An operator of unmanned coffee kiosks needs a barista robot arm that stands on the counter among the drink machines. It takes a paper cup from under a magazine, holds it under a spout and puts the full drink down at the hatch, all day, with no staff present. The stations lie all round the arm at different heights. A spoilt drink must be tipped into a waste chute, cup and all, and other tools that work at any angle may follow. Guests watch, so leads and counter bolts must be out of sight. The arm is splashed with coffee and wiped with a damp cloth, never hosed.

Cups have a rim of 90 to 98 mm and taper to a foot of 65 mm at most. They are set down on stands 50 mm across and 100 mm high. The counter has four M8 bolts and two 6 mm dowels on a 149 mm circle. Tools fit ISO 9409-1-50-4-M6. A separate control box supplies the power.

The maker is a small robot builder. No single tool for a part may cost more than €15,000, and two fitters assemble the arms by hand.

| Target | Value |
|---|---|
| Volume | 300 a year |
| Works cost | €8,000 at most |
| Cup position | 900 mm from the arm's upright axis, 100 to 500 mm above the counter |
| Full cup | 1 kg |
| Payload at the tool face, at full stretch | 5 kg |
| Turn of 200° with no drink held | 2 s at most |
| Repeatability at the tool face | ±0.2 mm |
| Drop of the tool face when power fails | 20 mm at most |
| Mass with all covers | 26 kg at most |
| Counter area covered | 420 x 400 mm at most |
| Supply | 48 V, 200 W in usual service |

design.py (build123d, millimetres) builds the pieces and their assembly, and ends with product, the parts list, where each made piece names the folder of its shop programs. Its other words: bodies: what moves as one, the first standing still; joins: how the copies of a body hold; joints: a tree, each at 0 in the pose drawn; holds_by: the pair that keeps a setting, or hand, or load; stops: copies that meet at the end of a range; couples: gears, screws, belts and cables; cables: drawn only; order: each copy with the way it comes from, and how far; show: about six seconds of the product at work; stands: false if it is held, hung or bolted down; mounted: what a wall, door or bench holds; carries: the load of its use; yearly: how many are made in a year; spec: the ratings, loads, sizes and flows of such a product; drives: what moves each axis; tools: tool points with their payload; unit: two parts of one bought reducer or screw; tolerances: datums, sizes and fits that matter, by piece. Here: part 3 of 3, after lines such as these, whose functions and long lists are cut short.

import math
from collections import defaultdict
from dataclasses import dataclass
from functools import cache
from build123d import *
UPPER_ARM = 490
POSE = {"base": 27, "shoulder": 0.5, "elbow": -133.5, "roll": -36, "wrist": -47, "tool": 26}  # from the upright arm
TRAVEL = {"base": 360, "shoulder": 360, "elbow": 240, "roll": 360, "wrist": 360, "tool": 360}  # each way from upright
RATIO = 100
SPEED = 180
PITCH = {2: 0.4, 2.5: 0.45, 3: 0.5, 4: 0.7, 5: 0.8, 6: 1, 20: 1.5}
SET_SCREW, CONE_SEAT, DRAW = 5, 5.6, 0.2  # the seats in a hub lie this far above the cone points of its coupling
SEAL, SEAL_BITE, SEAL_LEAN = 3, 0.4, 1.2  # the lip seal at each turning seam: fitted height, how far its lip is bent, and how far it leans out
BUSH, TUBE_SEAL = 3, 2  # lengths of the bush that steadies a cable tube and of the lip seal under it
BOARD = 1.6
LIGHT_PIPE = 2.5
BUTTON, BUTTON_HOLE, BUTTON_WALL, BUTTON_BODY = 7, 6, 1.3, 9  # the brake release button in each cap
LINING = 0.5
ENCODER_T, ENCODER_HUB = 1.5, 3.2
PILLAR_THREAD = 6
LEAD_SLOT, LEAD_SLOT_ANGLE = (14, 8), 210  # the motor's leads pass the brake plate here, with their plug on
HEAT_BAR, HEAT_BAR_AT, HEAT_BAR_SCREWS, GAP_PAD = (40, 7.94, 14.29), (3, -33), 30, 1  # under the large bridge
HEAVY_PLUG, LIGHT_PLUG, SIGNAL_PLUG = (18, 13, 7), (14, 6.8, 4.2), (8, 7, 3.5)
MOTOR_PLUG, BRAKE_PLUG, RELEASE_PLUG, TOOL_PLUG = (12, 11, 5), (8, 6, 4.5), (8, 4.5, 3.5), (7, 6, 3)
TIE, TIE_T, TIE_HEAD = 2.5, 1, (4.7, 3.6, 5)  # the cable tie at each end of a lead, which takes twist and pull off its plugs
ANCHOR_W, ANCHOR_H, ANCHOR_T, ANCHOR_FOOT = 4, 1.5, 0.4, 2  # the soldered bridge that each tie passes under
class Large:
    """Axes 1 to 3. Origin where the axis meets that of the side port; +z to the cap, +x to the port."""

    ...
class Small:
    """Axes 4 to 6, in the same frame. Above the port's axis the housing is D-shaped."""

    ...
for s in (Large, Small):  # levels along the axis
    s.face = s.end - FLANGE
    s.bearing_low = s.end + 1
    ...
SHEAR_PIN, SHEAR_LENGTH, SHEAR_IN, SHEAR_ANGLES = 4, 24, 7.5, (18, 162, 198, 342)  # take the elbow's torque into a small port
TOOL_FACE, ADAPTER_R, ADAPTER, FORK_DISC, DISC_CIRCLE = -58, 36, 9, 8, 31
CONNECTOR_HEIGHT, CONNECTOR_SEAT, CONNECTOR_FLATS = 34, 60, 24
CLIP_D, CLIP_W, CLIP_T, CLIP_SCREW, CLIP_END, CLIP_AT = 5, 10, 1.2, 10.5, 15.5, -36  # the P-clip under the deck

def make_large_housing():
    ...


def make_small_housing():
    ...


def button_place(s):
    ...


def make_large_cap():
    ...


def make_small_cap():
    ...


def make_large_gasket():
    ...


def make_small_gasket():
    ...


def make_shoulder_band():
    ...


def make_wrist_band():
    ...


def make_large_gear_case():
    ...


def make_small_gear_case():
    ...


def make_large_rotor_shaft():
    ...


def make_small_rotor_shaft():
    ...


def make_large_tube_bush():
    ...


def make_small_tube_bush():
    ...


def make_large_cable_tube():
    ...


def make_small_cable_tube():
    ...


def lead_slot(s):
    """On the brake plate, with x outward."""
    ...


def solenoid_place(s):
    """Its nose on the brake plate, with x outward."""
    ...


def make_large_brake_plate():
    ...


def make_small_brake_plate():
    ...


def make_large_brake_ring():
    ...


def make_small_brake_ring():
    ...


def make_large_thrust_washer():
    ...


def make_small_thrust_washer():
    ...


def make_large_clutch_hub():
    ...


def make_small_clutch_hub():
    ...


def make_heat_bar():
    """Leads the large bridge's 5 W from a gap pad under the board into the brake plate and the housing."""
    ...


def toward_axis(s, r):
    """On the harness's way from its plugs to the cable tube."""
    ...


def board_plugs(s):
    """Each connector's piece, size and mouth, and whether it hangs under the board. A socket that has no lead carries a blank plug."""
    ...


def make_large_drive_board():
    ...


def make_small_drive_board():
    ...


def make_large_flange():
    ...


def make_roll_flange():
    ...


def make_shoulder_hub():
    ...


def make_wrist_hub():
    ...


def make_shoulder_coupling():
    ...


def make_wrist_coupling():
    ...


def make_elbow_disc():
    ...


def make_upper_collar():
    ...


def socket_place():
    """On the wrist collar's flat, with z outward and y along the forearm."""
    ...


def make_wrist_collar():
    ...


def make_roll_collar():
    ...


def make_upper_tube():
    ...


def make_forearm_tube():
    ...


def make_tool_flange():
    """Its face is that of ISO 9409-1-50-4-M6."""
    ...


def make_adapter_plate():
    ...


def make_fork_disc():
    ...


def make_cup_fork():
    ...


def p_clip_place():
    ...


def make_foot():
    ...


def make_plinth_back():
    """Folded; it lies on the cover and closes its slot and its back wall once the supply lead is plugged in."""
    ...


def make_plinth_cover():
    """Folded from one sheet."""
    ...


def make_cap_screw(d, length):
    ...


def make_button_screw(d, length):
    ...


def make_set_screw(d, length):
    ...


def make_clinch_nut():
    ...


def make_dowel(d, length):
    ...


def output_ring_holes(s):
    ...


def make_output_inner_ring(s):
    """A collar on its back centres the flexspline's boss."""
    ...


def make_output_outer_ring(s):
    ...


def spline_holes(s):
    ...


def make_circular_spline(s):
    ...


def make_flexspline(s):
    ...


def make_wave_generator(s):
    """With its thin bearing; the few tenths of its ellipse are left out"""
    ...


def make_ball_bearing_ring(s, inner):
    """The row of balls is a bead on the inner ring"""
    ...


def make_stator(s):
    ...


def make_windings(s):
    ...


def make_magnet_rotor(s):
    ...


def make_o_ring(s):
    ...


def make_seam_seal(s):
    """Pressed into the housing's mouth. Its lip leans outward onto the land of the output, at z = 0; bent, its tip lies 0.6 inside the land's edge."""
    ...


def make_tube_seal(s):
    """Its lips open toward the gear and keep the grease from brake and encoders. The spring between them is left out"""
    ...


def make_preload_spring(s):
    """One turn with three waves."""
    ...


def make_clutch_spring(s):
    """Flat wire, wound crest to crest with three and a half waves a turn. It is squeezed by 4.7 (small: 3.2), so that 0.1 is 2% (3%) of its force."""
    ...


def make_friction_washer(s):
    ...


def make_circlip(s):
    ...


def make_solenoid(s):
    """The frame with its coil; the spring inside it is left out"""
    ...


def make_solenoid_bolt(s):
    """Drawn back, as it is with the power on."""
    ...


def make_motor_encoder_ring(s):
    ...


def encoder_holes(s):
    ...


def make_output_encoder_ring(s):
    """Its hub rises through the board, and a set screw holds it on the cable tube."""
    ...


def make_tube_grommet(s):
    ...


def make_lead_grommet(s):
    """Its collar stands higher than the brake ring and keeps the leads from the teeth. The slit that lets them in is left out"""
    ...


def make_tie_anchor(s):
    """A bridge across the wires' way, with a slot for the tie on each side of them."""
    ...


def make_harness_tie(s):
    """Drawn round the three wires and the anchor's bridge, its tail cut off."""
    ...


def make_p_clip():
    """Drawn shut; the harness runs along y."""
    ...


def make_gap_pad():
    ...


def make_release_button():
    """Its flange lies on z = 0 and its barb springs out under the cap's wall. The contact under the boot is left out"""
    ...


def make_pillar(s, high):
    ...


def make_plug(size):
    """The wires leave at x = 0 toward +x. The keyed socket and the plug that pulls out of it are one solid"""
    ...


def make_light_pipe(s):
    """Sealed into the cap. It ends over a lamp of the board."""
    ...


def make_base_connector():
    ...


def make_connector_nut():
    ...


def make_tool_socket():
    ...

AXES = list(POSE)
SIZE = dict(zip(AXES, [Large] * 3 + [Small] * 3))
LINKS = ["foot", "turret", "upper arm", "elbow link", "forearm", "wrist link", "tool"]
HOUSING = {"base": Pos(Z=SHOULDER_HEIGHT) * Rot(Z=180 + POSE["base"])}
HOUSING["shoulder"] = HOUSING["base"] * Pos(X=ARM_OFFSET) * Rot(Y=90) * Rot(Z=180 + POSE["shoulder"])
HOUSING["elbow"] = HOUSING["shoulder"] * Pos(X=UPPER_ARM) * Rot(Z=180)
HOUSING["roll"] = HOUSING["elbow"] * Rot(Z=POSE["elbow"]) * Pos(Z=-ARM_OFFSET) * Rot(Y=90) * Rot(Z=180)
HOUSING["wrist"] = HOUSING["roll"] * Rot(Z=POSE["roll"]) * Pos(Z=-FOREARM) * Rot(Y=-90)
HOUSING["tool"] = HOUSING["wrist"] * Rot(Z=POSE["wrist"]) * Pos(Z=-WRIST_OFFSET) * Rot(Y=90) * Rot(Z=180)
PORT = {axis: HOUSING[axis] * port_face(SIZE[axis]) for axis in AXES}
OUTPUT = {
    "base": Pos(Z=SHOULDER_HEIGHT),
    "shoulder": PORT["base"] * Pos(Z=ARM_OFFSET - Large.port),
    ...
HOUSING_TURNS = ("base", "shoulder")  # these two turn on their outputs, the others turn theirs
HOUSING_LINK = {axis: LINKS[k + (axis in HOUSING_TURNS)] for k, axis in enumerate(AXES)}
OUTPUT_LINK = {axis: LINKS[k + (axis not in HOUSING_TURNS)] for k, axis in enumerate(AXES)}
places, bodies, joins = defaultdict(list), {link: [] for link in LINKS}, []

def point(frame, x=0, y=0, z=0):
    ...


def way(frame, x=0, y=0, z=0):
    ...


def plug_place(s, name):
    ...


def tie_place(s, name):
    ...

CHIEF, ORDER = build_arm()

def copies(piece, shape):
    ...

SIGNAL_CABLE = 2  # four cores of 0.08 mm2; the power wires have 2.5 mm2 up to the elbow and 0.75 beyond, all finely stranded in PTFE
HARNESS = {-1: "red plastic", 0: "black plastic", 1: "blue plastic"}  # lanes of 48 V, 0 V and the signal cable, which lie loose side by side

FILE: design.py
def via(body, frame, at, heading):
    return [body, point(frame, *at), way(frame, *heading)]


def backward(run):
    return [[body, at, [-v for v in heading]] for body, at, heading in run[::-1]]


def tied_end(axis, name, lane):
    """From a plug through its tie. The thin lead beyond the elbow starts at that board's fused outlet."""
    s, body, at = SIZE[axis], HOUSING_LINK[axis], HOUSING[axis]
    plug = f"{name} signal" if lane > 0 else "fused power" if (axis, name) == ("elbow", "axis") else f"{name} power"
    side, high = (lane + 0.5) * s.lane * (lane <= 0), board_plugs(s)[plug][1][2] / 2
    return [via(body, at * plug_place(s, plug), (0, side, high), (1, 0, 0)), via(body, at * tie_place(s, name), (0, lane * s.lane, s.tie_high), (1, 0, 0))]


def axis_run(axis, lane):
    """From a joint's output face up its cable tube, in which the wires twist, over an arch that gives them length, and through the tie to the plugs."""
    s, body, side = SIZE[axis], HOUSING_LINK[axis], lane * SIZE[axis].lane
    turned, top, bend = HOUSING[axis] * toward_axis(s, 0), s.board_low + BOARD, 3.1 * s.lane
    return [via(OUTPUT_LINK[axis], OUTPUT[axis], (side, 0, s.face), (0, 0, 1)),
            via(body, turned, (1.5, side, top + s.arch - bend), (0, 0, 1)),
            via(body, turned, (1.5 - bend, side, top + s.arch), (-1, 0, 0)),
            *backward(tied_end(axis, "axis", lane))]


def port_way(axis, side):
    """Past the motor to the side port."""
    s = SIZE[axis]
    x, (y, z) = s.sleeve + 4, (side + 4, s.seat - 2) if s is Large else (side, s.board_low - 2)
    run = [((x, y, z), (0, 0, -1)), ((x, side, s.port - x + 2), (0, 0, -1)), ((s.port + 2, side, 0), (1, 0, 0))]
    return [via(HOUSING_LINK[axis], HOUSING[axis], *each) for each in run]


def port_run(axis, lane):
    """From the plugs through the tie, and down over the end of the board's tongue."""
    s, side, bend = SIZE[axis], lane * SIZE[axis].lane, 3.1 * SIZE[axis].lane
    run = [((ANCHOR_W / 2, side, s.tie_high), (1, 0, 0))] + [((ANCHOR_W / 2 + bend, side, s.tie_high - bend), (0, 0, -1))] * (s is Large)
    return tied_end(axis, "port", lane) + [via(HOUSING_LINK[axis], HOUSING[axis] * tie_place(s, "port"), *each) for each in run] + port_way(axis, side)


def foot_run(lane):
    """From the connector across the foot, and back through the clip under its deck."""
    side, bend, mouth = lane * Large.lane, 10, CLIP_AT - CLIP_W / 2
    x, _, z = point(p_clip_place(), *((0, 0, CLIP_T + CLIP_D - 1) if lane > 0 else ((lane + 0.5) * (CLIP_D - Large.wire), 0, CLIP_T + CLIP_D / 2)))
    run = [((side, CONNECTOR_SEAT - 8, CONNECTOR_HEIGHT), (0, -1, 0)), ((x, mouth, z - 2 * bend), (0, -1, 0)), ((x, mouth - bend, z - bend), (0, 0, 1)),
           ((x, mouth, z), (0, 1, 0)), ((x, -bend - 3, z), (0, 1, 0))]
    return [via("foot", Pos(), *each) for each in run]


def harness():
    """Six finished leads, each held at both ends, and the tool socket's own to the wrist board."""
    cables = []
    for lane, finish in HARNESS.items():
        half_turn = via("upper arm", PORT["shoulder"], (0, lane * Large.lane, UPPER_ARM / 2 - Large.port), (0, 0, 1))
        for s, run in ((Large, foot_run(lane) + axis_run("base", lane)),
                       (Large, port_run("base", lane)[:-1] + axis_run("shoulder", lane)),
                       (Large, port_run("shoulder", lane) + [half_turn] + backward(port_run("elbow", lane))),
                       (Small, port_run("roll", lane) + axis_run("elbow", lane)),
                       (Small, port_run("wrist", lane) + axis_run("roll", lane)),
                       (Small, port_run("tool", lane)[:-1] + axis_run("wrist", lane))):
            cables.append({"d": SIGNAL_CABLE if lane > 0 else s.wire, "finish": finish, "through": run})
    plug = [via("forearm", HOUSING["wrist"] * plug_place(Small, "tool"), (x, 0, TOOL_PLUG[2] / 2), (1, 0, 0)) for x in (0, TOOL_PLUG[0])]
    socket = via("forearm", PORT["wrist"] * socket_place(), (0, 0, -7), (0, 0, 1))
    return cables + [{"d": SIGNAL_CABLE, "finish": "grey plastic", "through": [*plug, *port_way("wrist", Small.tool_plug[1]), socket]}]


def button_loop(s, side):
    """The slack that lets a cap come off: over the large board, and down beside the small one."""
    (x, y), tail = s.button, button_place(s).position.Z - BUTTON_BODY
    if s is Large:
        loop = [((x - 3, y - side, tail - 3), (-1, 0, 0)), ((x - 16, y - side, tail - 3), (-1, 0, 0)), ((x - 24 - side, y + 8, tail - 3), (0, 1, 0)),
                ((s.release_plug[0] - side, 0, tail - 5), (0, 1, -0.4))]
    else:
        turn = (s.release_plug[1] - y) / 2
        low = s.plate_top + turn + 2
        loop = [((x, y - side, low), (0, 0, -1)), ((x, y + turn, low - turn - side), (0, 1, 0)), ((x, y + 2 * turn + side, low), (0, 0, 1))]
    return [((x, y - side, tail), (0, 0, -1)), *loop]


def joint_leads(axis):
    """Three phases from the windings, two leads from the solenoid and two from the release button, to their plugs.
    The loops that let the board be lifted are left out"""
    s, at, body = SIZE[axis], HOUSING[axis], HOUSING_LINK[axis]
    slot, motor_plug, brake_plug, release_plug = at * lead_slot(s), *(at * plug_place(s, name) for name in ("motor", "brake", "release"))
    cables, inner = [], (s.lead - LEAD_SLOT[1]) / 2 + 0.8
    for k, finish in ((-1, "yellow plastic"), (0, "white plastic"), (1, "green plastic")):
        side = k * (s.lead + 0.1)
        past_bar = [via(body, motor_plug, (9, -side, MOTOR_PLUG[2] / 2), (-1, 0, 0))] * (s is Large)
        cables.append({"d": s.lead, "finish": finish, "through": [
            via(body, slot, (inner, side - 2, s.winding_top - s.plate_top - 0.5), (0, 0, 1)), via(body, slot, (inner, side - 2, 0), (0, 0, 1)),
            via(body, slot, (side + 1, side + 0.7 * s.pillar, s.pillar - MOTOR_PLUG[2] / 2), (0.3 * (s is Large), 1, 0)), *past_bar,
            via(body, motor_plug, (0, -side, MOTOR_PLUG[2] / 2), (-1, 0, 0))]})
    for side, finish in ((-0.6, "red plastic"), (0.6, "black plastic")):
        cables.append({"d": 1, "finish": finish, "through": [
            via(body, at * solenoid_place(s), (0.25 * s.solenoid[0] + side, s.solenoid[1] / 2, s.solenoid[2] - 2), (0, 1, 0)), via(body, brake_plug, (0, -side, BRAKE_PLUG[2] / 2), (-1, 0, 0))]})
        cables.append({"d": 0.8, "finish": finish, "through": [
            *[via(body, at, *each) for each in button_loop(s, side)], via(body, release_plug, (0, side, RELEASE_PLUG[2] / 2), (-1, 0, 0))]})
    return cables


# ================================================================ the list of pieces
CREAM, CAP_CREAM = "#e4dfc9 paint", "#e9e5d3 plastic"


def made(name, material, finish):
    return {name: {"folder": name.lower().replace(" ", "_"), "material": material, "finish": finish}}


def bought(what, material, finish, grams, **more):
    return {"bought": what, "material": material, "finish": finish, "grams": grams, **more}


def thread(d, start, end, male=False):
    return {"male": male, "d": d, "pitch": PITCH[d], "from": start, "to": end}


def tapped(patterns):
    return [thread(h.d, point(p), point(p, z=-h.depth)) for h in patterns.values() if h.kind == "tap" for p in h.places]


def pillar_piece(s, high, grams):
    m = s.pillar_screw
    return bought(f"male-female hexagon standoff M{m} x {high} + {PILLAR_THREAD}, {s.pillar_flats} across flats, brass", "brass", "brass", grams,
                  threads=[thread(m, [0, 0, -1.5 * PITCH[m]], [0, 0, -PILLAR_THREAD], True), thread(m, [0, 0, high], [0, 0, high - PILLAR_THREAD])])


def joint_pieces(s, motor, gear_torque, static, ball, preload, clutch, solenoid, plug, grams):
    gear = f"strain wave reducer, hollow cup component set {s.gear_size}, {RATIO} to 1, {gear_torque} N m"
    rollers = f"sealed crossed roller bearing for strain wave size {s.gear_size}, both rings bolted, {2 * s.bearing_bore:g} x {2 * s.bearing_r:g} x {s.bearing_w}, static {static} kN"
    balls = f"thin section ball bearing {ball}-2RS, {2 * s.journal} x {2 * s.ball_outer:g} x {s.ball_w}"
    parts = {
        "stator": bought(motor, "laminated silicon steel", "steel", grams["stator"]),
        "windings": bought(motor, "copper, potted", "copper", grams["windings"]),
        "magnet rotor": bought(motor, "steel ring with neodymium magnets", "nickel", grams["magnets"]),
        "circular spline": bought(gear, "cast iron", "grey steel", 0.5 * grams["gear"], threads=tapped(spline_holes(s))),
        "flexspline": bought(gear, "alloy steel", "bright steel", 0.2 * grams["gear"]),
        "wave generator": bought(gear, "bearing steel", "bright steel", 0.3 * grams["gear"]),
        "output bearing inner": bought(rollers, "bearing steel", "ground steel", 0.5 * grams["rollers"], threads=tapped(output_ring_holes(s))),
        "output bearing outer": bought(rollers, "bearing steel", "ground steel", 0.5 * grams["rollers"]),
        "ball bearing inner": bought(balls, "bearing steel", "ground steel", 0.5 * grams["balls"]),
        "ball bearing outer": bought(balls, "bearing steel", "ground steel", 0.5 * grams["balls"]),
        "O-ring": {"bought": f"ORING {s.o_ring}x{s.cord}", "material": "rubber NBR", "finish": "black rubber"},
        "seam seal": bought(f"axial lip seal {2 * s.seal[0]:g} x {2 * s.seal[1]:g} x {SEAL}, greased for life", "rubber NBR", "black rubber", grams["seal"]),
        "tube seal": bought(f"spring-energised rotary lip seal {s.tube_d} x {2 * s.bush_seat:g} x {TUBE_SEAL}", "PTFE", "grey plastic", round(0.01 * s.tube_d, 2), flexible=True),
        "friction washer": bought(f"friction washer {2 * s.neck:g} x {2 * s.clutch_r:g} x {LINING}, dry friction 0.3 to 0.4", "phenolic laminate", "brown", grams["lining"]),
        "harness tie": bought(f"cable tie {TIE} x 100, nylon, 80 N, cut to a bundle of {s.bundle:g}", "PA6", "white plastic", 0.2, flexible=True),
        "tie anchor": bought(f"surface-mount anchor for a cable tie, bridge {s.bridge:g} x {ANCHOR_W}, tinned", "brass", "nickel", 0.2),
        "harness plug": bought(plug, "PA6", "black plastic", grams["plug"]),
        "light pipe": bought(f"light guide rod {LIGHT_PIPE - 0.1:g} x {s.pipe_length}, smoke grey", "PC", "#303030 plastic", round(0.0055 * s.pipe_length, 2)),
        "preload spring": bought(f"wave spring washer for bearing {ball}, {preload} at {s.preload}", "spring steel", "bright steel", grams["preload"], flexible=True),
        "clutch spring": bought(f"crest-to-crest wave spring for {2 * s.neck:g} mm shaft, {s.clutch_turns} turns, {clutch} at {s.clutch}", "spring steel", "bright steel", grams["clutch"], flexible=True),
        "circlip": bought(f"shaft circlip DIN 471 {2 * s.neck:g} x {s.clip_t}, groove {2 * s.clip_groove:g} x {s.clip_t + 0.1:g}", "spring steel", "blackened spring steel", 1),
        "solenoid": bought(solenoid, "zinc steel", "zinc steel", grams["solenoid"]),
        "solenoid bolt": bought(solenoid, "hardened steel", "steel", 0.2 * grams["solenoid"]),
        "motor encoder ring": bought(f"multipole encoder ring {2 * s.motor_ring[0]} x {2 * s.motor_ring[1]} x {ENCODER_T}, 6 sine-magnetised poles on its face", "bonded neodymium", "black", grams["ring"]),
        "output encoder ring": bought(f"nonius encoder ring {2 * s.output_ring:g}, 32 and 31 pole pairs, hub for {s.tube_d}", "stainless steel", "black", grams["encoder"],
                                      threads=[thread(2, point(p), point(p, z=-2)) for p in encoder_holes(s)["set screw"].places]),
        "pillar": pillar_piece(s, s.pillar, grams["pillar"]),
        "lead grommet": bought(f"slit collar grommet for a slot of {LEAD_SLOT[0]} x {LEAD_SLOT[1]}", "rubber NBR", "black rubber", 0.2 * s.lead),
        "tube grommet": bought(f"edge grommet for a {s.tube_bore:.0f} mm bore", "rubber NBR", "black rubber", round(0.01 * s.tube_d, 1)),
    }
    return ({f"{s.name} {name}": entry for name, entry in parts.items()}
            | made(f"{s.name} housing", "aluminium A356", CREAM) | made(f"{s.name} cap", "PC-ABS", CAP_CREAM) | made(f"{s.name} gasket", "foam", "grey rubber")
            | made(f"{s.name} gear case", "aluminium 6061-T6", "aluminium") | made(f"{s.name} rotor shaft", "alloy steel 42CrMo4", "steel")
            | made(f"{s.name} cable tube", "alloy steel 42CrMo4", "nickel") | made(f"{s.name} brake plate", "aluminium 6061-T6", "aluminium")
            | made(f"{s.name} brake ring", "stainless spring steel 301", "stainless steel") | made(f"{s.name} drive board", "FR4", "green") | made(f"{s.name} tube bush", "PTFE", "white plastic")
            | made(f"{s.name} thrust washer", "stainless spring steel 301", "stainless steel") | made(f"{s.name} clutch hub", "steel C45", "nickel"))

PIECES = joint_pieces(Large, "frameless torque motor 85 x 13, bore 51, 1.4 N m, 48 V, wound for 3000 rpm", 87, 15, 6806, "free height 3, 40 N", "free height 8.7, 150 N",
                      "bolt solenoid 12 V, 3 W, stroke 4, spring out", "keyed board connector with blade plug, 2 poles, 35 A, 60 A peak",
                      {"stator": 164, "windings": 168, "magnets": 120, "gear": 420, "rollers": 620, "balls": 25, "solenoid": 14, "encoder": 17, "ring": 6, "pillar": 3.33,
                       "preload": 1, "clutch": 3.2, "lining": 0.4, "seal": 4, "plug": 4})
PIECES |= joint_pieces(Small, "frameless torque motor 50 x 8, bore 26, 0.25 N m, 48 V", 7.8, 10, 6704, "free height 1.8, 25 N", "free height 4.4, 25 N",
                       "bolt solenoid 12 V, 1.5 W, stroke 3, spring out", "keyed surface-mount board connector with latching crimp plug, 2 poles, pitch 3, 12 A",
                       {"stator": 40, "windings": 43, "magnets": 28, "gear": 90, "rollers": 205, "balls": 6, "solenoid": 5, "encoder": 8, "ring": 3, "pillar": 1.75,
                        "preload": 0.35, "clutch": 0.5, "lining": 0.15, "seal": 1.5, "plug": 1})
for piece in ("Large flange", "Roll flange", "Adapter plate", "Fork disc", "Heat bar"):
    PIECES |= made(piece, "aluminium 6061-T6", "aluminium")
for piece in ("Shoulder hub", "Shoulder coupling", "Wrist hub", "Wrist coupling"):
    PIECES |= made(piece, "alloy steel 42CrMo4", "nickel")
for piece in ("Elbow disc", "Upper collar", "Upper tube", "Roll collar", "Wrist collar", "Forearm tube", "Tool flange"):
    PIECES |= made(piece, "aluminium 6061-T6", CREAM)
for piece in ("Shoulder band", "Wrist band"):
    PIECES |= made(piece, "silicone", "#bfc3c4 plastic")
PIECES |= made("Foot", "aluminium A356", CREAM) | made("Plinth cover", "steel DC01", "#b4b6b1 paint") | made("Plinth back", "steel DC01", "#b4b6b1 paint") | made("Cup fork", "aluminium 6061-T6", "#3c3a3a anodised")
PIECES |= {
    "Cap pillar": pillar_piece(Large, Large.upper_pillar, 1.79),
    "Signal plug": bought("keyed surface-mount board connector with latching plug, 4 poles, pitch 1.25, 1.5 A", "PA6", "white plastic", 0.3),
    "Bus terminator": bought("keyed surface-mount board connector, 4 poles, pitch 1.25, with a 120 ohm end plug", "PA6", "black plastic", 0.3),
    "Release plug": bought("keyed surface-mount board connector with latching plug, 2 poles, pitch 1.25, 1.5 A", "PA6", "white plastic", 0.2),
    "Tool plug": bought("keyed surface-mount board connector with latching plug, 4 poles, pitch 1, 1 A", "PA6", "white plastic", 0.3),
    "Release button": bought(f"sealed snap-in push button for a {BUTTON_HOLE} mm hole, momentary, 24 V, 0.5 A", "PA6", CAP_CREAM, 0.5),
    "Gap pad": bought(f"self-adhesive thermal gap pad {HEAT_BAR[0]} x {HEAT_BAR[1]:.0f} x {GAP_PAD}, 3 W/mK, insulating", "silicone", "grey rubber", 0.8),
    "Harness clip": bought(f"nylon P-clip {CLIP_D} mm, {CLIP_W} wide, for M4", "PA6", "black plastic", 0.6, flexible=True),
    "Clinch nut": {"bought": "CLINCH M5", "finish": "zinc steel"},
    "Hardened dowel 4x24": bought("hardened dowel pin 4 m6 x 24, steel, ISO 8734", "hardened steel", "ground steel", 2.4),
    "Motor plug": bought("keyed board connector MR30 with plug, 3 poles, 15 A, 30 A peak", "PA6", "yellow plastic", 2),
    "Brake plug": bought("keyed board connector PH with plug, 2 poles, 2 A", "PA6", "white plastic", 0.4),
    "Base connector": bought("circular connector M23, 4 power pins of 30 A and 4 signal pins, M20 x 1.5 panel thread", "brass", "nickel", 45, threads=[thread(20, [0, 0, 0], [0, 0, -8], True)]),
    "Connector nut": bought("thin lock nut M20 x 1.5 for glands and connectors", "brass", "nickel", 4.7, threads=[thread(20, [0, 0, 0], [0, 0, -3])]),
    "Tool socket": bought("flanged panel socket for tool signals, sealed, 4 poles, 2 A, with its lead", "PBT-GF30", "black plastic", 9),
}
for s in (Large, Small):
    size = f"M{SET_SCREW}x{s.radial_length}"
    PIECES[f"Cone point screw {size}"] = bought(f"set screw with cone point ISO 4027 {size}, 45H", "hardened steel", "blackened steel", round(0.11 * s.radial_length, 1),
                                                threads=[thread(SET_SCREW, [0, 0, 0], [0, 0, 2 - s.radial_length], True)])
# Cap screws are of class 12.9, button screws 10.9; all but those of the plastic caps go in with thread locker.
# The housings stay as cast, so screws in them get 2.2 N m (M4) and 1 N m (M3); the gear's, which go deeper, 3 and 1.2.
# The cone points get 1.8 N m, crosswise; after the run under full load each in turn is taken out, given its locker and tightened again.
for piece in places:
    kind, _, size = piece.rpartition(" ")
    if standard := {"Screw": "ISO4762", "Button screw": "ISO7380", "Set screw": "ISO4026", "Dowel": "ISO2338"}.get(kind):
        PIECES[piece] = {"bought": f"{standard} {size}", "finish": "ground steel" if kind == "Dowel" else "nickel"}

# One order: the turn of each axis from the waiting pose, and seconds. The fork stays level as long as it holds the cup.
# Cups are left on raised stands that are narrower than the fork's mouth and belong to the kiosk
SERVICE = [
    ((-77, -12, 22, 3, 8, 1), 0.7),  # under the magazine
    ((-80, -5, 35, -17, 26, 25), 0.3),  # up round its lowest cup
    ((-77, -12, 22, 3, 8, 1), 0.3),  # draw it down
    ((-178, -23, 38, -14, 7, 16), 0.9),  # under the coffee spout
    ((23, -33, 44, -30, -10, 24), 1.7),  # to the hatch
    ((24, -42, 40, -25, -16, 12), 0.4),  # set it on a stand
    ((25, -52, 39, -21, -23, 2), 0.3),  # sink below its foot
    ((34, -49, 29, -28, -31, -2), 0.3),  # back out
    ((0, 0, 0, 0, 0, -360), 3),  # go back, and turn the drips off the fork
]

if __name__ == "__main__":
    assembly = Compound(children=[
        *copies("Adapter plate", make_adapter_plate()),  # Adapter plate
        *copies("Cup fork", make_cup_fork()),  # Cup fork
        *copies("Elbow disc", make_elbow_disc()),  # Elbow disc
        *copies("Foot", make_foot()),  # Foot
        *copies("Forearm tube", make_forearm_tube()),  # Forearm tube
        *copies("Fork disc", make_fork_disc()),  # Fork disc
        *copies("Heat bar", make_heat_bar()),  # Heat bar
        *copies("Large brake plate", make_large_brake_plate()),  # Large brake plate
        *copies("Large brake ring", make_large_brake_ring()),  # Large brake ring
        *copies("Large cable tube", make_large_cable_tube()),  # Large cable tube
        *copies("Large cap", make_large_cap()),  # Large cap
        *copies("Large clutch hub", make_large_clutch_hub()),  # Large clutch hub
        *copies("Large drive board", make_large_drive_board()),  # Large drive board
        *copies("Large flange", make_large_flange()),  # Large flange
        *copies("Large gasket", make_large_gasket()),  # Large gasket
        *copies("Large gear case", make_large_gear_case()),  # Large gear case
        *copies("Large housing", make_large_housing()),  # Large housing
        *copies("Large rotor shaft", make_large_rotor_shaft()),  # Large rotor shaft
        *copies("Large thrust washer", make_large_thrust_washer()),  # Large thrust washer
        *copies("Large tube bush", make_large_tube_bush()),  # Large tube bush
        *copies("Plinth back", make_plinth_back()),  # Plinth back
        *copies("Plinth cover", make_plinth_cover()),  # Plinth cover
        *copies("Roll collar", make_roll_collar()),  # Roll collar
        *copies("Roll flange", make_roll_flange()),  # Roll flange
        *copies("Shoulder band", make_shoulder_band()),  # Shoulder band
        *copies("Shoulder coupling", make_shoulder_coupling()),  # Shoulder coupling
        *copies("Shoulder hub", make_shoulder_hub()),  # Shoulder hub
        *copies("Small brake plate", make_small_brake_plate()),  # Small brake plate
        *copies("Small brake ring", make_small_brake_ring()),  # Small brake ring
        *copies("Small cable tube", make_small_cable_tube()),  # Small cable tube
        *copies("Small cap", make_small_cap()),  # Small cap
        *copies("Small clutch hub", make_small_clutch_hub()),  # Small clutch hub
        *copies("Small drive board", make_small_drive_board()),  # Small drive board
        *copies("Small gasket", make_small_gasket()),  # Small gasket
        *copies("Small gear case", make_small_gear_case()),  # Small gear case
        *copies("Small housing", make_small_housing()),  # Small housing
        *copies("Small rotor shaft", make_small_rotor_shaft()),  # Small rotor shaft
        *copies("Small thrust washer", make_small_thrust_washer()),  # Small thrust washer
        *copies("Small tube bush", make_small_tube_bush()),  # Small tube bush
        *copies("Tool flange", make_tool_flange()),  # Tool flange
        *copies("Upper collar", make_upper_collar()),  # Upper collar
        *copies("Upper tube", make_upper_tube()),  # Upper tube
        *copies("Wrist band", make_wrist_band()),  # Wrist band
        *copies("Wrist collar", make_wrist_collar()),  # Wrist collar
        *copies("Wrist coupling", make_wrist_coupling()),  # Wrist coupling
        *copies("Wrist hub", make_wrist_hub()),  # Wrist hub
        *copies("Base connector", make_base_connector()),  # Base connector
        *copies("Brake plug", make_plug(BRAKE_PLUG)),  # Brake plug
        *copies("Bus terminator", make_plug(SIGNAL_PLUG)),  # Bus terminator
        *copies("Cap pillar", make_pillar(Large, Large.upper_pillar)),  # Cap pillar
        *copies("Clinch nut", make_clinch_nut()),  # Clinch nut
        *copies("Connector nut", make_connector_nut()),  # Connector nut
        *copies("Gap pad", make_gap_pad()),  # Gap pad
        *copies("Harness clip", make_p_clip()),  # Harness clip
        *copies("Large O-ring", make_o_ring(Large)),  # Large O-ring
        *copies("Large ball bearing inner", make_ball_bearing_ring(Large, inner=True)),  # Large ball bearing inner
        *copies("Large ball bearing outer", make_ball_bearing_ring(Large, inner=False)),  # Large ball bearing outer
        *copies("Large circlip", make_circlip(Large)),  # Large circlip
        *copies("Large circular spline", make_circular_spline(Large)),  # Large circular spline
        *copies("Large clutch spring", make_clutch_spring(Large)),  # Large clutch spring
        *copies("Large flexspline", make_flexspline(Large)),  # Large flexspline
        *copies("Large friction washer", make_friction_washer(Large)),  # Large friction washer
        *copies("Large harness plug", make_plug(Large.harness_plug)),  # Large harness plug
        *copies("Large harness tie", make_harness_tie(Large)),  # Large harness tie
        *copies("Large lead grommet", make_lead_grommet(Large)),  # Large lead grommet
        *copies("Large light pipe", make_light_pipe(Large)),  # Large light pipe
        *copies("Large magnet rotor", make_magnet_rotor(Large)),  # Large magnet rotor
        *copies("Large motor encoder ring", make_motor_encoder_ring(Large)),  # Large motor encoder ring
        *copies("Large output bearing inner", make_output_inner_ring(Large)),  # Large output bearing inner
        *copies("Large output bearing outer", make_output_outer_ring(Large)),  # Large output bearing outer
        *copies("Large output encoder ring", make_output_encoder_ring(Large)),  # Large output encoder ring
        *copies("Large pillar", make_pillar(Large, Large.pillar)),  # Large pillar
        *copies("Large preload spring", make_preload_spring(Large)),  # Large preload spring
        *copies("Large seam seal", make_seam_seal(Large)),  # Large seam seal
        *copies("Large solenoid", make_solenoid(Large)),  # Large solenoid
        *copies("Large solenoid bolt", make_solenoid_bolt(Large)),  # Large solenoid bolt
        *copies("Large stator", make_stator(Large)),  # Large stator
        *copies("Large tie anchor", make_tie_anchor(Large)),  # Large tie anchor
        *copies("Large tube grommet", make_tube_grommet(Large)),  # Large tube grommet
        *copies("Large tube seal", make_tube_seal(Large)),  # Large tube seal
        *copies("Large wave generator", make_wave_generator(Large)),  # Large wave generator
        *copies("Large windings", make_windings(Large)),  # Large windings
        *copies("Motor plug", make_plug(MOTOR_PLUG)),  # Motor plug
        *copies("Release button", make_release_button()),  # Release button
        *copies("Release plug", make_plug(RELEASE_PLUG)),  # Release plug
        *copies("Signal plug", make_plug(SIGNAL_PLUG)),  # Signal plug
        *copies("Small O-ring", make_o_ring(Small)),  # Small O-ring
        *copies("Small ball bearing inner", make_ball_bearing_ring(Small, inner=True)),  # Small ball bearing inner
        *copies("Small ball bearing outer", make_ball_bearing_ring(Small, inner=False)),  # Small ball bearing outer
        *copies("Small circlip", make_circlip(Small)),  # Small circlip
        *copies("Small circular spline", make_circular_spline(Small)),  # Small circular spline
        *copies("Small clutch spring", make_clutch_spring(Small)),  # Small clutch spring
        *copies("Small flexspline", make_flexspline(Small)),  # Small flexspline
        *copies("Small friction washer", make_friction_washer(Small)),  # Small friction washer
        *copies("Small harness plug", make_plug(Small.harness_plug)),  # Small harness plug
        *copies("Small harness tie", make_harness_tie(Small)),  # Small harness tie
        *copies("Small lead grommet", make_lead_grommet(Small)),  # Small lead grommet
        *copies("Small light pipe", make_light_pipe(Small)),  # Small light pipe
        *copies("Small magnet rotor", make_magnet_rotor(Small)),  # Small magnet rotor
        *copies("Small motor encoder ring", make_motor_encoder_ring(Small)),  # Small motor encoder ring
        *copies("Small output bearing inner", make_output_inner_ring(Small)),  # Small output bearing inner
        *copies("Small output bearing outer", make_output_outer_ring(Small)),  # Small output bearing outer
        *copies("Small output encoder ring", make_output_encoder_ring(Small)),  # Small output encoder ring
        *copies("Small pillar", make_pillar(Small, Small.pillar)),  # Small pillar
        *copies("Small preload spring", make_preload_spring(Small)),  # Small preload spring
        *copies("Small seam seal", make_seam_seal(Small)),  # Small seam seal
        *copies("Small solenoid", make_solenoid(Small)),  # Small solenoid
        *copies("Small solenoid bolt", make_solenoid_bolt(Small)),  # Small solenoid bolt
        *copies("Small stator", make_stator(Small)),  # Small stator
        *copies("Small tie anchor", make_tie_anchor(Small)),  # Small tie anchor
        *copies("Small tube grommet", make_tube_grommet(Small)),  # Small tube grommet
        *copies("Small tube seal", make_tube_seal(Small)),  # Small tube seal
        *copies("Small wave generator", make_wave_generator(Small)),  # Small wave generator
        *copies("Small windings", make_windings(Small)),  # Small windings
        *copies("Tool plug", make_plug(TOOL_PLUG)),  # Tool plug
        *copies("Tool socket", make_tool_socket()),  # Tool socket
        *copies("Button screw M3x8", make_button_screw(3, 8)),  # Button screw M3x8
        *copies("Button screw M3x12", make_button_screw(3, 12)),  # Button screw M3x12
        *copies("Button screw M4x10", make_button_screw(4, 10)),  # Button screw M4x10
        *copies("Button screw M5x8", make_button_screw(5, 8)),  # Button screw M5x8
        *copies("Cone point screw M5x10", make_set_screw(5, 10)),  # Cone point screw M5x10
        *copies("Cone point screw M5x16", make_set_screw(5, 16)),  # Cone point screw M5x16
        *copies("Dowel 3x6", make_dowel(3, 6)),  # Dowel 3x6
        *copies("Dowel 4x8", make_dowel(4, 8)),  # Dowel 4x8
        *copies("Dowel 6x10", make_dowel(6, 10)),  # Dowel 6x10
        *copies("Hardened dowel 4x24", make_dowel(SHEAR_PIN, SHEAR_LENGTH)),  # Hardened dowel 4x24
        *copies("Screw M2x6", make_cap_screw(2, 6)),  # Screw M2x6
        *copies("Screw M2x8", make_cap_screw(2, 8)),  # Screw M2x8
        *copies("Screw M2.5x6", make_cap_screw(2.5, 6)),  # Screw M2.5x6
        *copies("Screw M2.5x8", make_cap_screw(2.5, 8)),  # Screw M2.5x8
        *copies("Screw M2.5x10", make_cap_screw(2.5, 10)),  # Screw M2.5x10
        *copies("Screw M3x6", make_cap_screw(3, 6)),  # Screw M3x6
        *copies("Screw M3x8", make_cap_screw(3, 8)),  # Screw M3x8
        *copies("Screw M3x10", make_cap_screw(3, 10)),  # Screw M3x10
        *copies("Screw M3x12", make_cap_screw(3, 12)),  # Screw M3x12
        *copies("Screw M3x14", make_cap_screw(3, 14)),  # Screw M3x14
        *copies("Screw M3x35", make_cap_screw(3, 35)),  # Screw M3x35
        *copies("Screw M3x40", make_cap_screw(3, 40)),  # Screw M3x40
        *copies("Screw M4x10", make_cap_screw(4, 10)),  # Screw M4x10
        *copies("Screw M4x16", make_cap_screw(4, 16)),  # Screw M4x16
        *copies("Screw M4x50", make_cap_screw(4, 50)),  # Screw M4x50
        *copies("Screw M5x10", make_cap_screw(5, 10)),  # Screw M5x10
        *copies("Screw M5x16", make_cap_screw(5, 16)),  # Screw M5x16
        *copies("Screw M6x12", make_cap_screw(6, 12)),  # Screw M6x12
        *copies("Set screw M2x2", make_set_screw(2, 2)),  # Set screw M2x2
    ])

product = {
    "name": "Six-axis barista arm with cup fork",
    "yearly": 300,
    "pieces": PIECES,
    "bodies": bodies,
    "joins": joins,
    "joints": [
        # The ranges are those of the bare arm. In the kiosk the controller keeps it off plinth and counter, and off itself.
        *[{"name": axis, "type": "hinge", "on": LINKS[k], "moves": LINKS[k + 1], "at": point(HOUSING[axis], z=SIZE[axis].cup_low), "axis": way(HOUSING[axis], z=1),
           "range": [-TRAVEL[axis] - POSE[axis], TRAVEL[axis] - POSE[axis]]} for k, axis in enumerate(AXES)],
        *[{"name": f"{axis} rotor", "type": "hinge", "on": HOUSING_LINK[axis], "moves": f"{axis} rotor", "at": point(HOUSING[axis]), "axis": way(HOUSING[axis], z=1)} for axis in AXES],
        *[{"name": f"{axis} brake", "type": "slide", "on": HOUSING_LINK[axis], "moves": f"{axis} brake bolt", "at": point(HOUSING[axis] * solenoid_place(SIZE[axis]), z=3),
           "axis": way(HOUSING[axis] * solenoid_place(SIZE[axis]), x=-1), "range": [0, SIZE[axis].stroke], "holds_by": [CHIEF[axis]["solenoid"], CHIEF[axis]["bolt"]]} for axis in AXES],
        *[{"name": f"{axis} brake slip", "type": "hinge", "on": f"{axis} rotor", "moves": f"{axis} brake ring", "at": point(HOUSING[axis], z=SIZE[axis].brake_low),
           "axis": way(HOUSING[axis], z=1), "holds_by": CHIEF[axis]["clutch"]} for axis in AXES],
    ],
    "stops": [{"joint": f"{axis} brake", "at": end, "between": [CHIEF[axis]["bolt"], CHIEF[axis]["solenoid"]]} for axis in AXES for end in (0, SIZE[axis].stroke)],
    # The gear's teeth are not drawn
    "couples": [{"follows": f"{axis} rotor", "drive": axis, "ratio": RATIO if axis in HOUSING_TURNS else -RATIO,
                 "between": [CHIEF[axis]["generator"], CHIEF[axis]["flexspline"]], "unit": True} for axis in AXES],
    "drives": [{"joint": axis, "by": [CHIEF[axis]["stator"], CHIEF[axis]["magnets"]], "rated": SIZE[axis].rated, "peak": SIZE[axis].peak, "speed": SPEED, "brake": True} for axis in AXES],
    "tools": [{"on": "Tool flange-1", "at": point(OUTPUT["tool"], z=TOOL_FACE), "payload_kg": 5}],
    # Rails, from the control box through the base connector. The arm carries no mains; its metal is bonded to the lead's screen.
    #   DRIVE, 48 V, two pins a pole, fused at 35 A: only the six bridges. 4 A as a rule, 30 A with all axes at rated power, 48 A at their peaks.
    #     The stop button's first channel opens it. The box's braking resistor stays on the arm's side of that contact and holds it under 53 V;
    #     on each board a suppressor clamps at 77 V, under the rating of every part on it. Where the wires step down from 2.5 to 0.75 mm2,
    #     at the elbow board's outlet, a 10 A fuse guards all thin leads, their 12 A plugs and the three small boards.
    #   SAFE, 48 V, 0.4 A, fused at 1 A: the stop button's second channel opens it. Each board makes 12 V of it for its gate drivers and its brake.
    #     No motor can feed it, so without it the bridges are dead and the bolts spring out, whatever the controllers do.
    #   AUX, 12 V, fused at 1.5 A, with a battery in the box: it keeps controllers and encoders (5 V and 3.3 V) counting whole turns through
    #     a stop, and the box stores the count. It reaches no solenoid.
    #   A second battery in the box, 48 V and good for 48 A, stands ahead of both stop contacts. When the mains fail it carries DRIVE and SAFE
    #     for a second, in which the motors stop the arm and set it down on its bolts. After that it feeds SAFE alone, while the enabling switch is held.
    # Release by hand: the button in each cap is an input of that joint's controller. It counts only while both stop channels are closed and the
    #   box's enabling switch is held. The motor first takes the load and lifts the tooth off the bolt; then the bolt is drawn, and the motor
    #   carries the arm's weight while the hand moves it. Without mains a helper lifts the weight off the bolt and bears it, and the controllers
    #   let one joint at a time draw its bolt. With the lead torn no brake opens: about 400 N at the wrist lift the arm through its slip clutch.
    # Harness: DRIVE, 0 V and a cable with SAFE, AUX and the CAN pair run from the connector to the base board, and on from board to board:
    #   shoulder, elbow, roll, wrist, tool, where the terminator ends the bus. The tool socket has its own plug on the wrist board, with
    #   AUX through a 0.3 A resettable fuse, 0 V, one input and one output.
    # In each joint: the motor hangs on the board's three-phase bridge by three leads and the motor plug (large 13 A, 20 A peak;
    #   small 2 A, 5 A peak); the brake solenoid on a high-side switch by two leads and the brake plug (0.25 A). Three chips under the board read
    #   the encoder rings. The motor's ring has 6 poles and gives 45 to 60 mT. It repeats every 1.2 degrees of the joint, so at the start the
    #   output's reading must be right within 0.6. Two readers face each other across its nonius ring, over opposite poles of the motor's ring.
    #   The controller works the nonius out from the mean of their raw tracks, which is free of the tube's wander and of that ring's field on the outer track.
    "cables": harness() + [cable for axis in AXES for cable in joint_leads(axis)],
    "order": ORDER,
    # Before painting, each elbow disc is set on its bare housing by spigot and dowel and screwed down; the four shear pin holes
    #   are drilled and reamed through both, and the two are numbered as a pair.
    "tolerances": {"together": [["Small housing", "Elbow disc"]]},
    "show": [{"move": dict(zip(AXES, turns)), "seconds": seconds} for turns, seconds in SERVICE],
    "stands": False,
    "mounted": ["Foot-1", "Plinth cover-1"],  # by four M8 and four M5 bolts, which belong to the counter
    "carries": [{"on": ["Cup fork-1"], "newtons": 10}],  # a full cup
    "spec": {"grams": 23800, "volts": 48, "watts": 200, "mates": [["Tool flange-1", "PCD 50"], ["Foot-1", "PCD 149"]]},
}
